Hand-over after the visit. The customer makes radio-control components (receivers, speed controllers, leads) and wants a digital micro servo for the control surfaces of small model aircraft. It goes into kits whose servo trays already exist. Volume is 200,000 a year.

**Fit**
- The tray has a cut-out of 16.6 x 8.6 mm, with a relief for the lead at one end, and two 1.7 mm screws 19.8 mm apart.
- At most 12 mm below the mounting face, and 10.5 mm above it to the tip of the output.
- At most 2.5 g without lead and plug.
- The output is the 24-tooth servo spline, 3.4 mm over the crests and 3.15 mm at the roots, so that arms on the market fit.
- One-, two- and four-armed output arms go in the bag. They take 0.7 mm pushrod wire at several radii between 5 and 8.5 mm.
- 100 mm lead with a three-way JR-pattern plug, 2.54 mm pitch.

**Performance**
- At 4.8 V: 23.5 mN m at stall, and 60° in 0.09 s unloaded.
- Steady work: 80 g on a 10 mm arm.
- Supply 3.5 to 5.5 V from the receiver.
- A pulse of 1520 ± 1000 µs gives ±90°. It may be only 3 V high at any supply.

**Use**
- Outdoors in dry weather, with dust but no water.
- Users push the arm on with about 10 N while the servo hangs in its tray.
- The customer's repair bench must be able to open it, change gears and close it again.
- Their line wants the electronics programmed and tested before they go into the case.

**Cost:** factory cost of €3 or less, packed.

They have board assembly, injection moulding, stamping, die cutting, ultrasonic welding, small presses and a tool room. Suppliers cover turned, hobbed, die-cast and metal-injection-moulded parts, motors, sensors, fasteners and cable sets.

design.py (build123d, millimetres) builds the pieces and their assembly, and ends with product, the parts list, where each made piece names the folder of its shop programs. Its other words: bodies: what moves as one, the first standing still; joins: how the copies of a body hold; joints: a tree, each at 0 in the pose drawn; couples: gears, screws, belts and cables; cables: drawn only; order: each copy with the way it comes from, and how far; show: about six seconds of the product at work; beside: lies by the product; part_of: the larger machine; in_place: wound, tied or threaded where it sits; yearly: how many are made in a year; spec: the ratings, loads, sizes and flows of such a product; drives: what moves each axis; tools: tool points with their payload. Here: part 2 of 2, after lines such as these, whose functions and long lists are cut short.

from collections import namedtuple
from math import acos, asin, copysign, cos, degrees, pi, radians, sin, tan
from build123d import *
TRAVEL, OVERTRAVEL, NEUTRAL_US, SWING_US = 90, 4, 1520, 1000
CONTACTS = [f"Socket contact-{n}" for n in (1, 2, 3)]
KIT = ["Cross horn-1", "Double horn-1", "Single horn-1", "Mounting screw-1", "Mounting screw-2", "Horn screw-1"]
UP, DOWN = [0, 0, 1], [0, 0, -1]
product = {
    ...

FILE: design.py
    "order": [
        {"put": ["Middle case-1"]},
        # Potentiometer, lead and motor wires are soldered on the open board, in a nest that sets the motor's place and turn; U1 is programmed there
        {"group": "electrics", "steps": [
            {"put": ["Control board-1"]},
            {"put": ["Potentiometer body-1", "Potentiometer shaft-1"], "from": UP, "travel": 3},
            {"put": ["Motor stator-1", "Motor rotor-1"], "from": [1, 0, 0], "travel": 5},
            {"put": ["Motor pinion-1"], "from": UP, "travel": 3},
            {"put": ["Lead potting-1"], "in_place": "poured"},
        ]},
        # The nest presses motor and potentiometer into the case in one stroke, and backs them until the top cover is on
        {"put": ["@electrics"], "from": DOWN, "travel": 15},
        {"put": ["Plug housing-1", *CONTACTS], "from": UP, "travel": 5},
        {"put": ["Gear pin-1"], "from": UP, "travel": 10},
        # Each gear gets 1 mg of plastic-safe PAO grease with PTFE (NLGI 1) on teeth, bore and thrust faces; the output gets it on its journal too
        {"put": ["Compound gear-1"], "from": UP, "travel": 8},
        {"put": ["Second gear-1"], "from": UP, "travel": 8},
        {"put": ["Third gear-1"], "from": UP, "travel": 8},
        {"put": ["Output gear-1"], "from": UP, "travel": 8},  # with the shaft turned to neutral by the wiper's reading, flat toward the pin
        {"put": ["Top cover-1"], "from": UP, "travel": 12},
        {"put": ["Case screw-1", "Case screw-2"], "from": DOWN, "travel": 12},  # with a PH000 bit
        {"put": ["Bottom cover-1"], "from": DOWN, "travel": 7},  # after a run through the whole travel
        {"put": ["Label-1"], "from": UP, "travel": 6},
        {"put": KIT, "from": UP, "travel": 5},
    ],
    "beside": KIT,  # packed in the bag for the user to fit
    "part_of": "model aircraft",
    "show": [
        {"move": {"output": 60}, "seconds": 0.8},
        {"move": {"output": -60}, "seconds": 1.2},
        {"move": {"output": TRAVEL}, "seconds": 1.4},
        {"move": {"output": -TRAVEL}, "seconds": 1.7},
        {"move": {"output": 0}, "seconds": 0.9},
    ],
    # The bare servo weighs 2.1 g; the plug that is drawn with it adds 0.4
    "spec": {"grams": 2.5, "volts": 4.8, "loads": [{"joint": "output", "newton_metres": 0.0235}]},
}
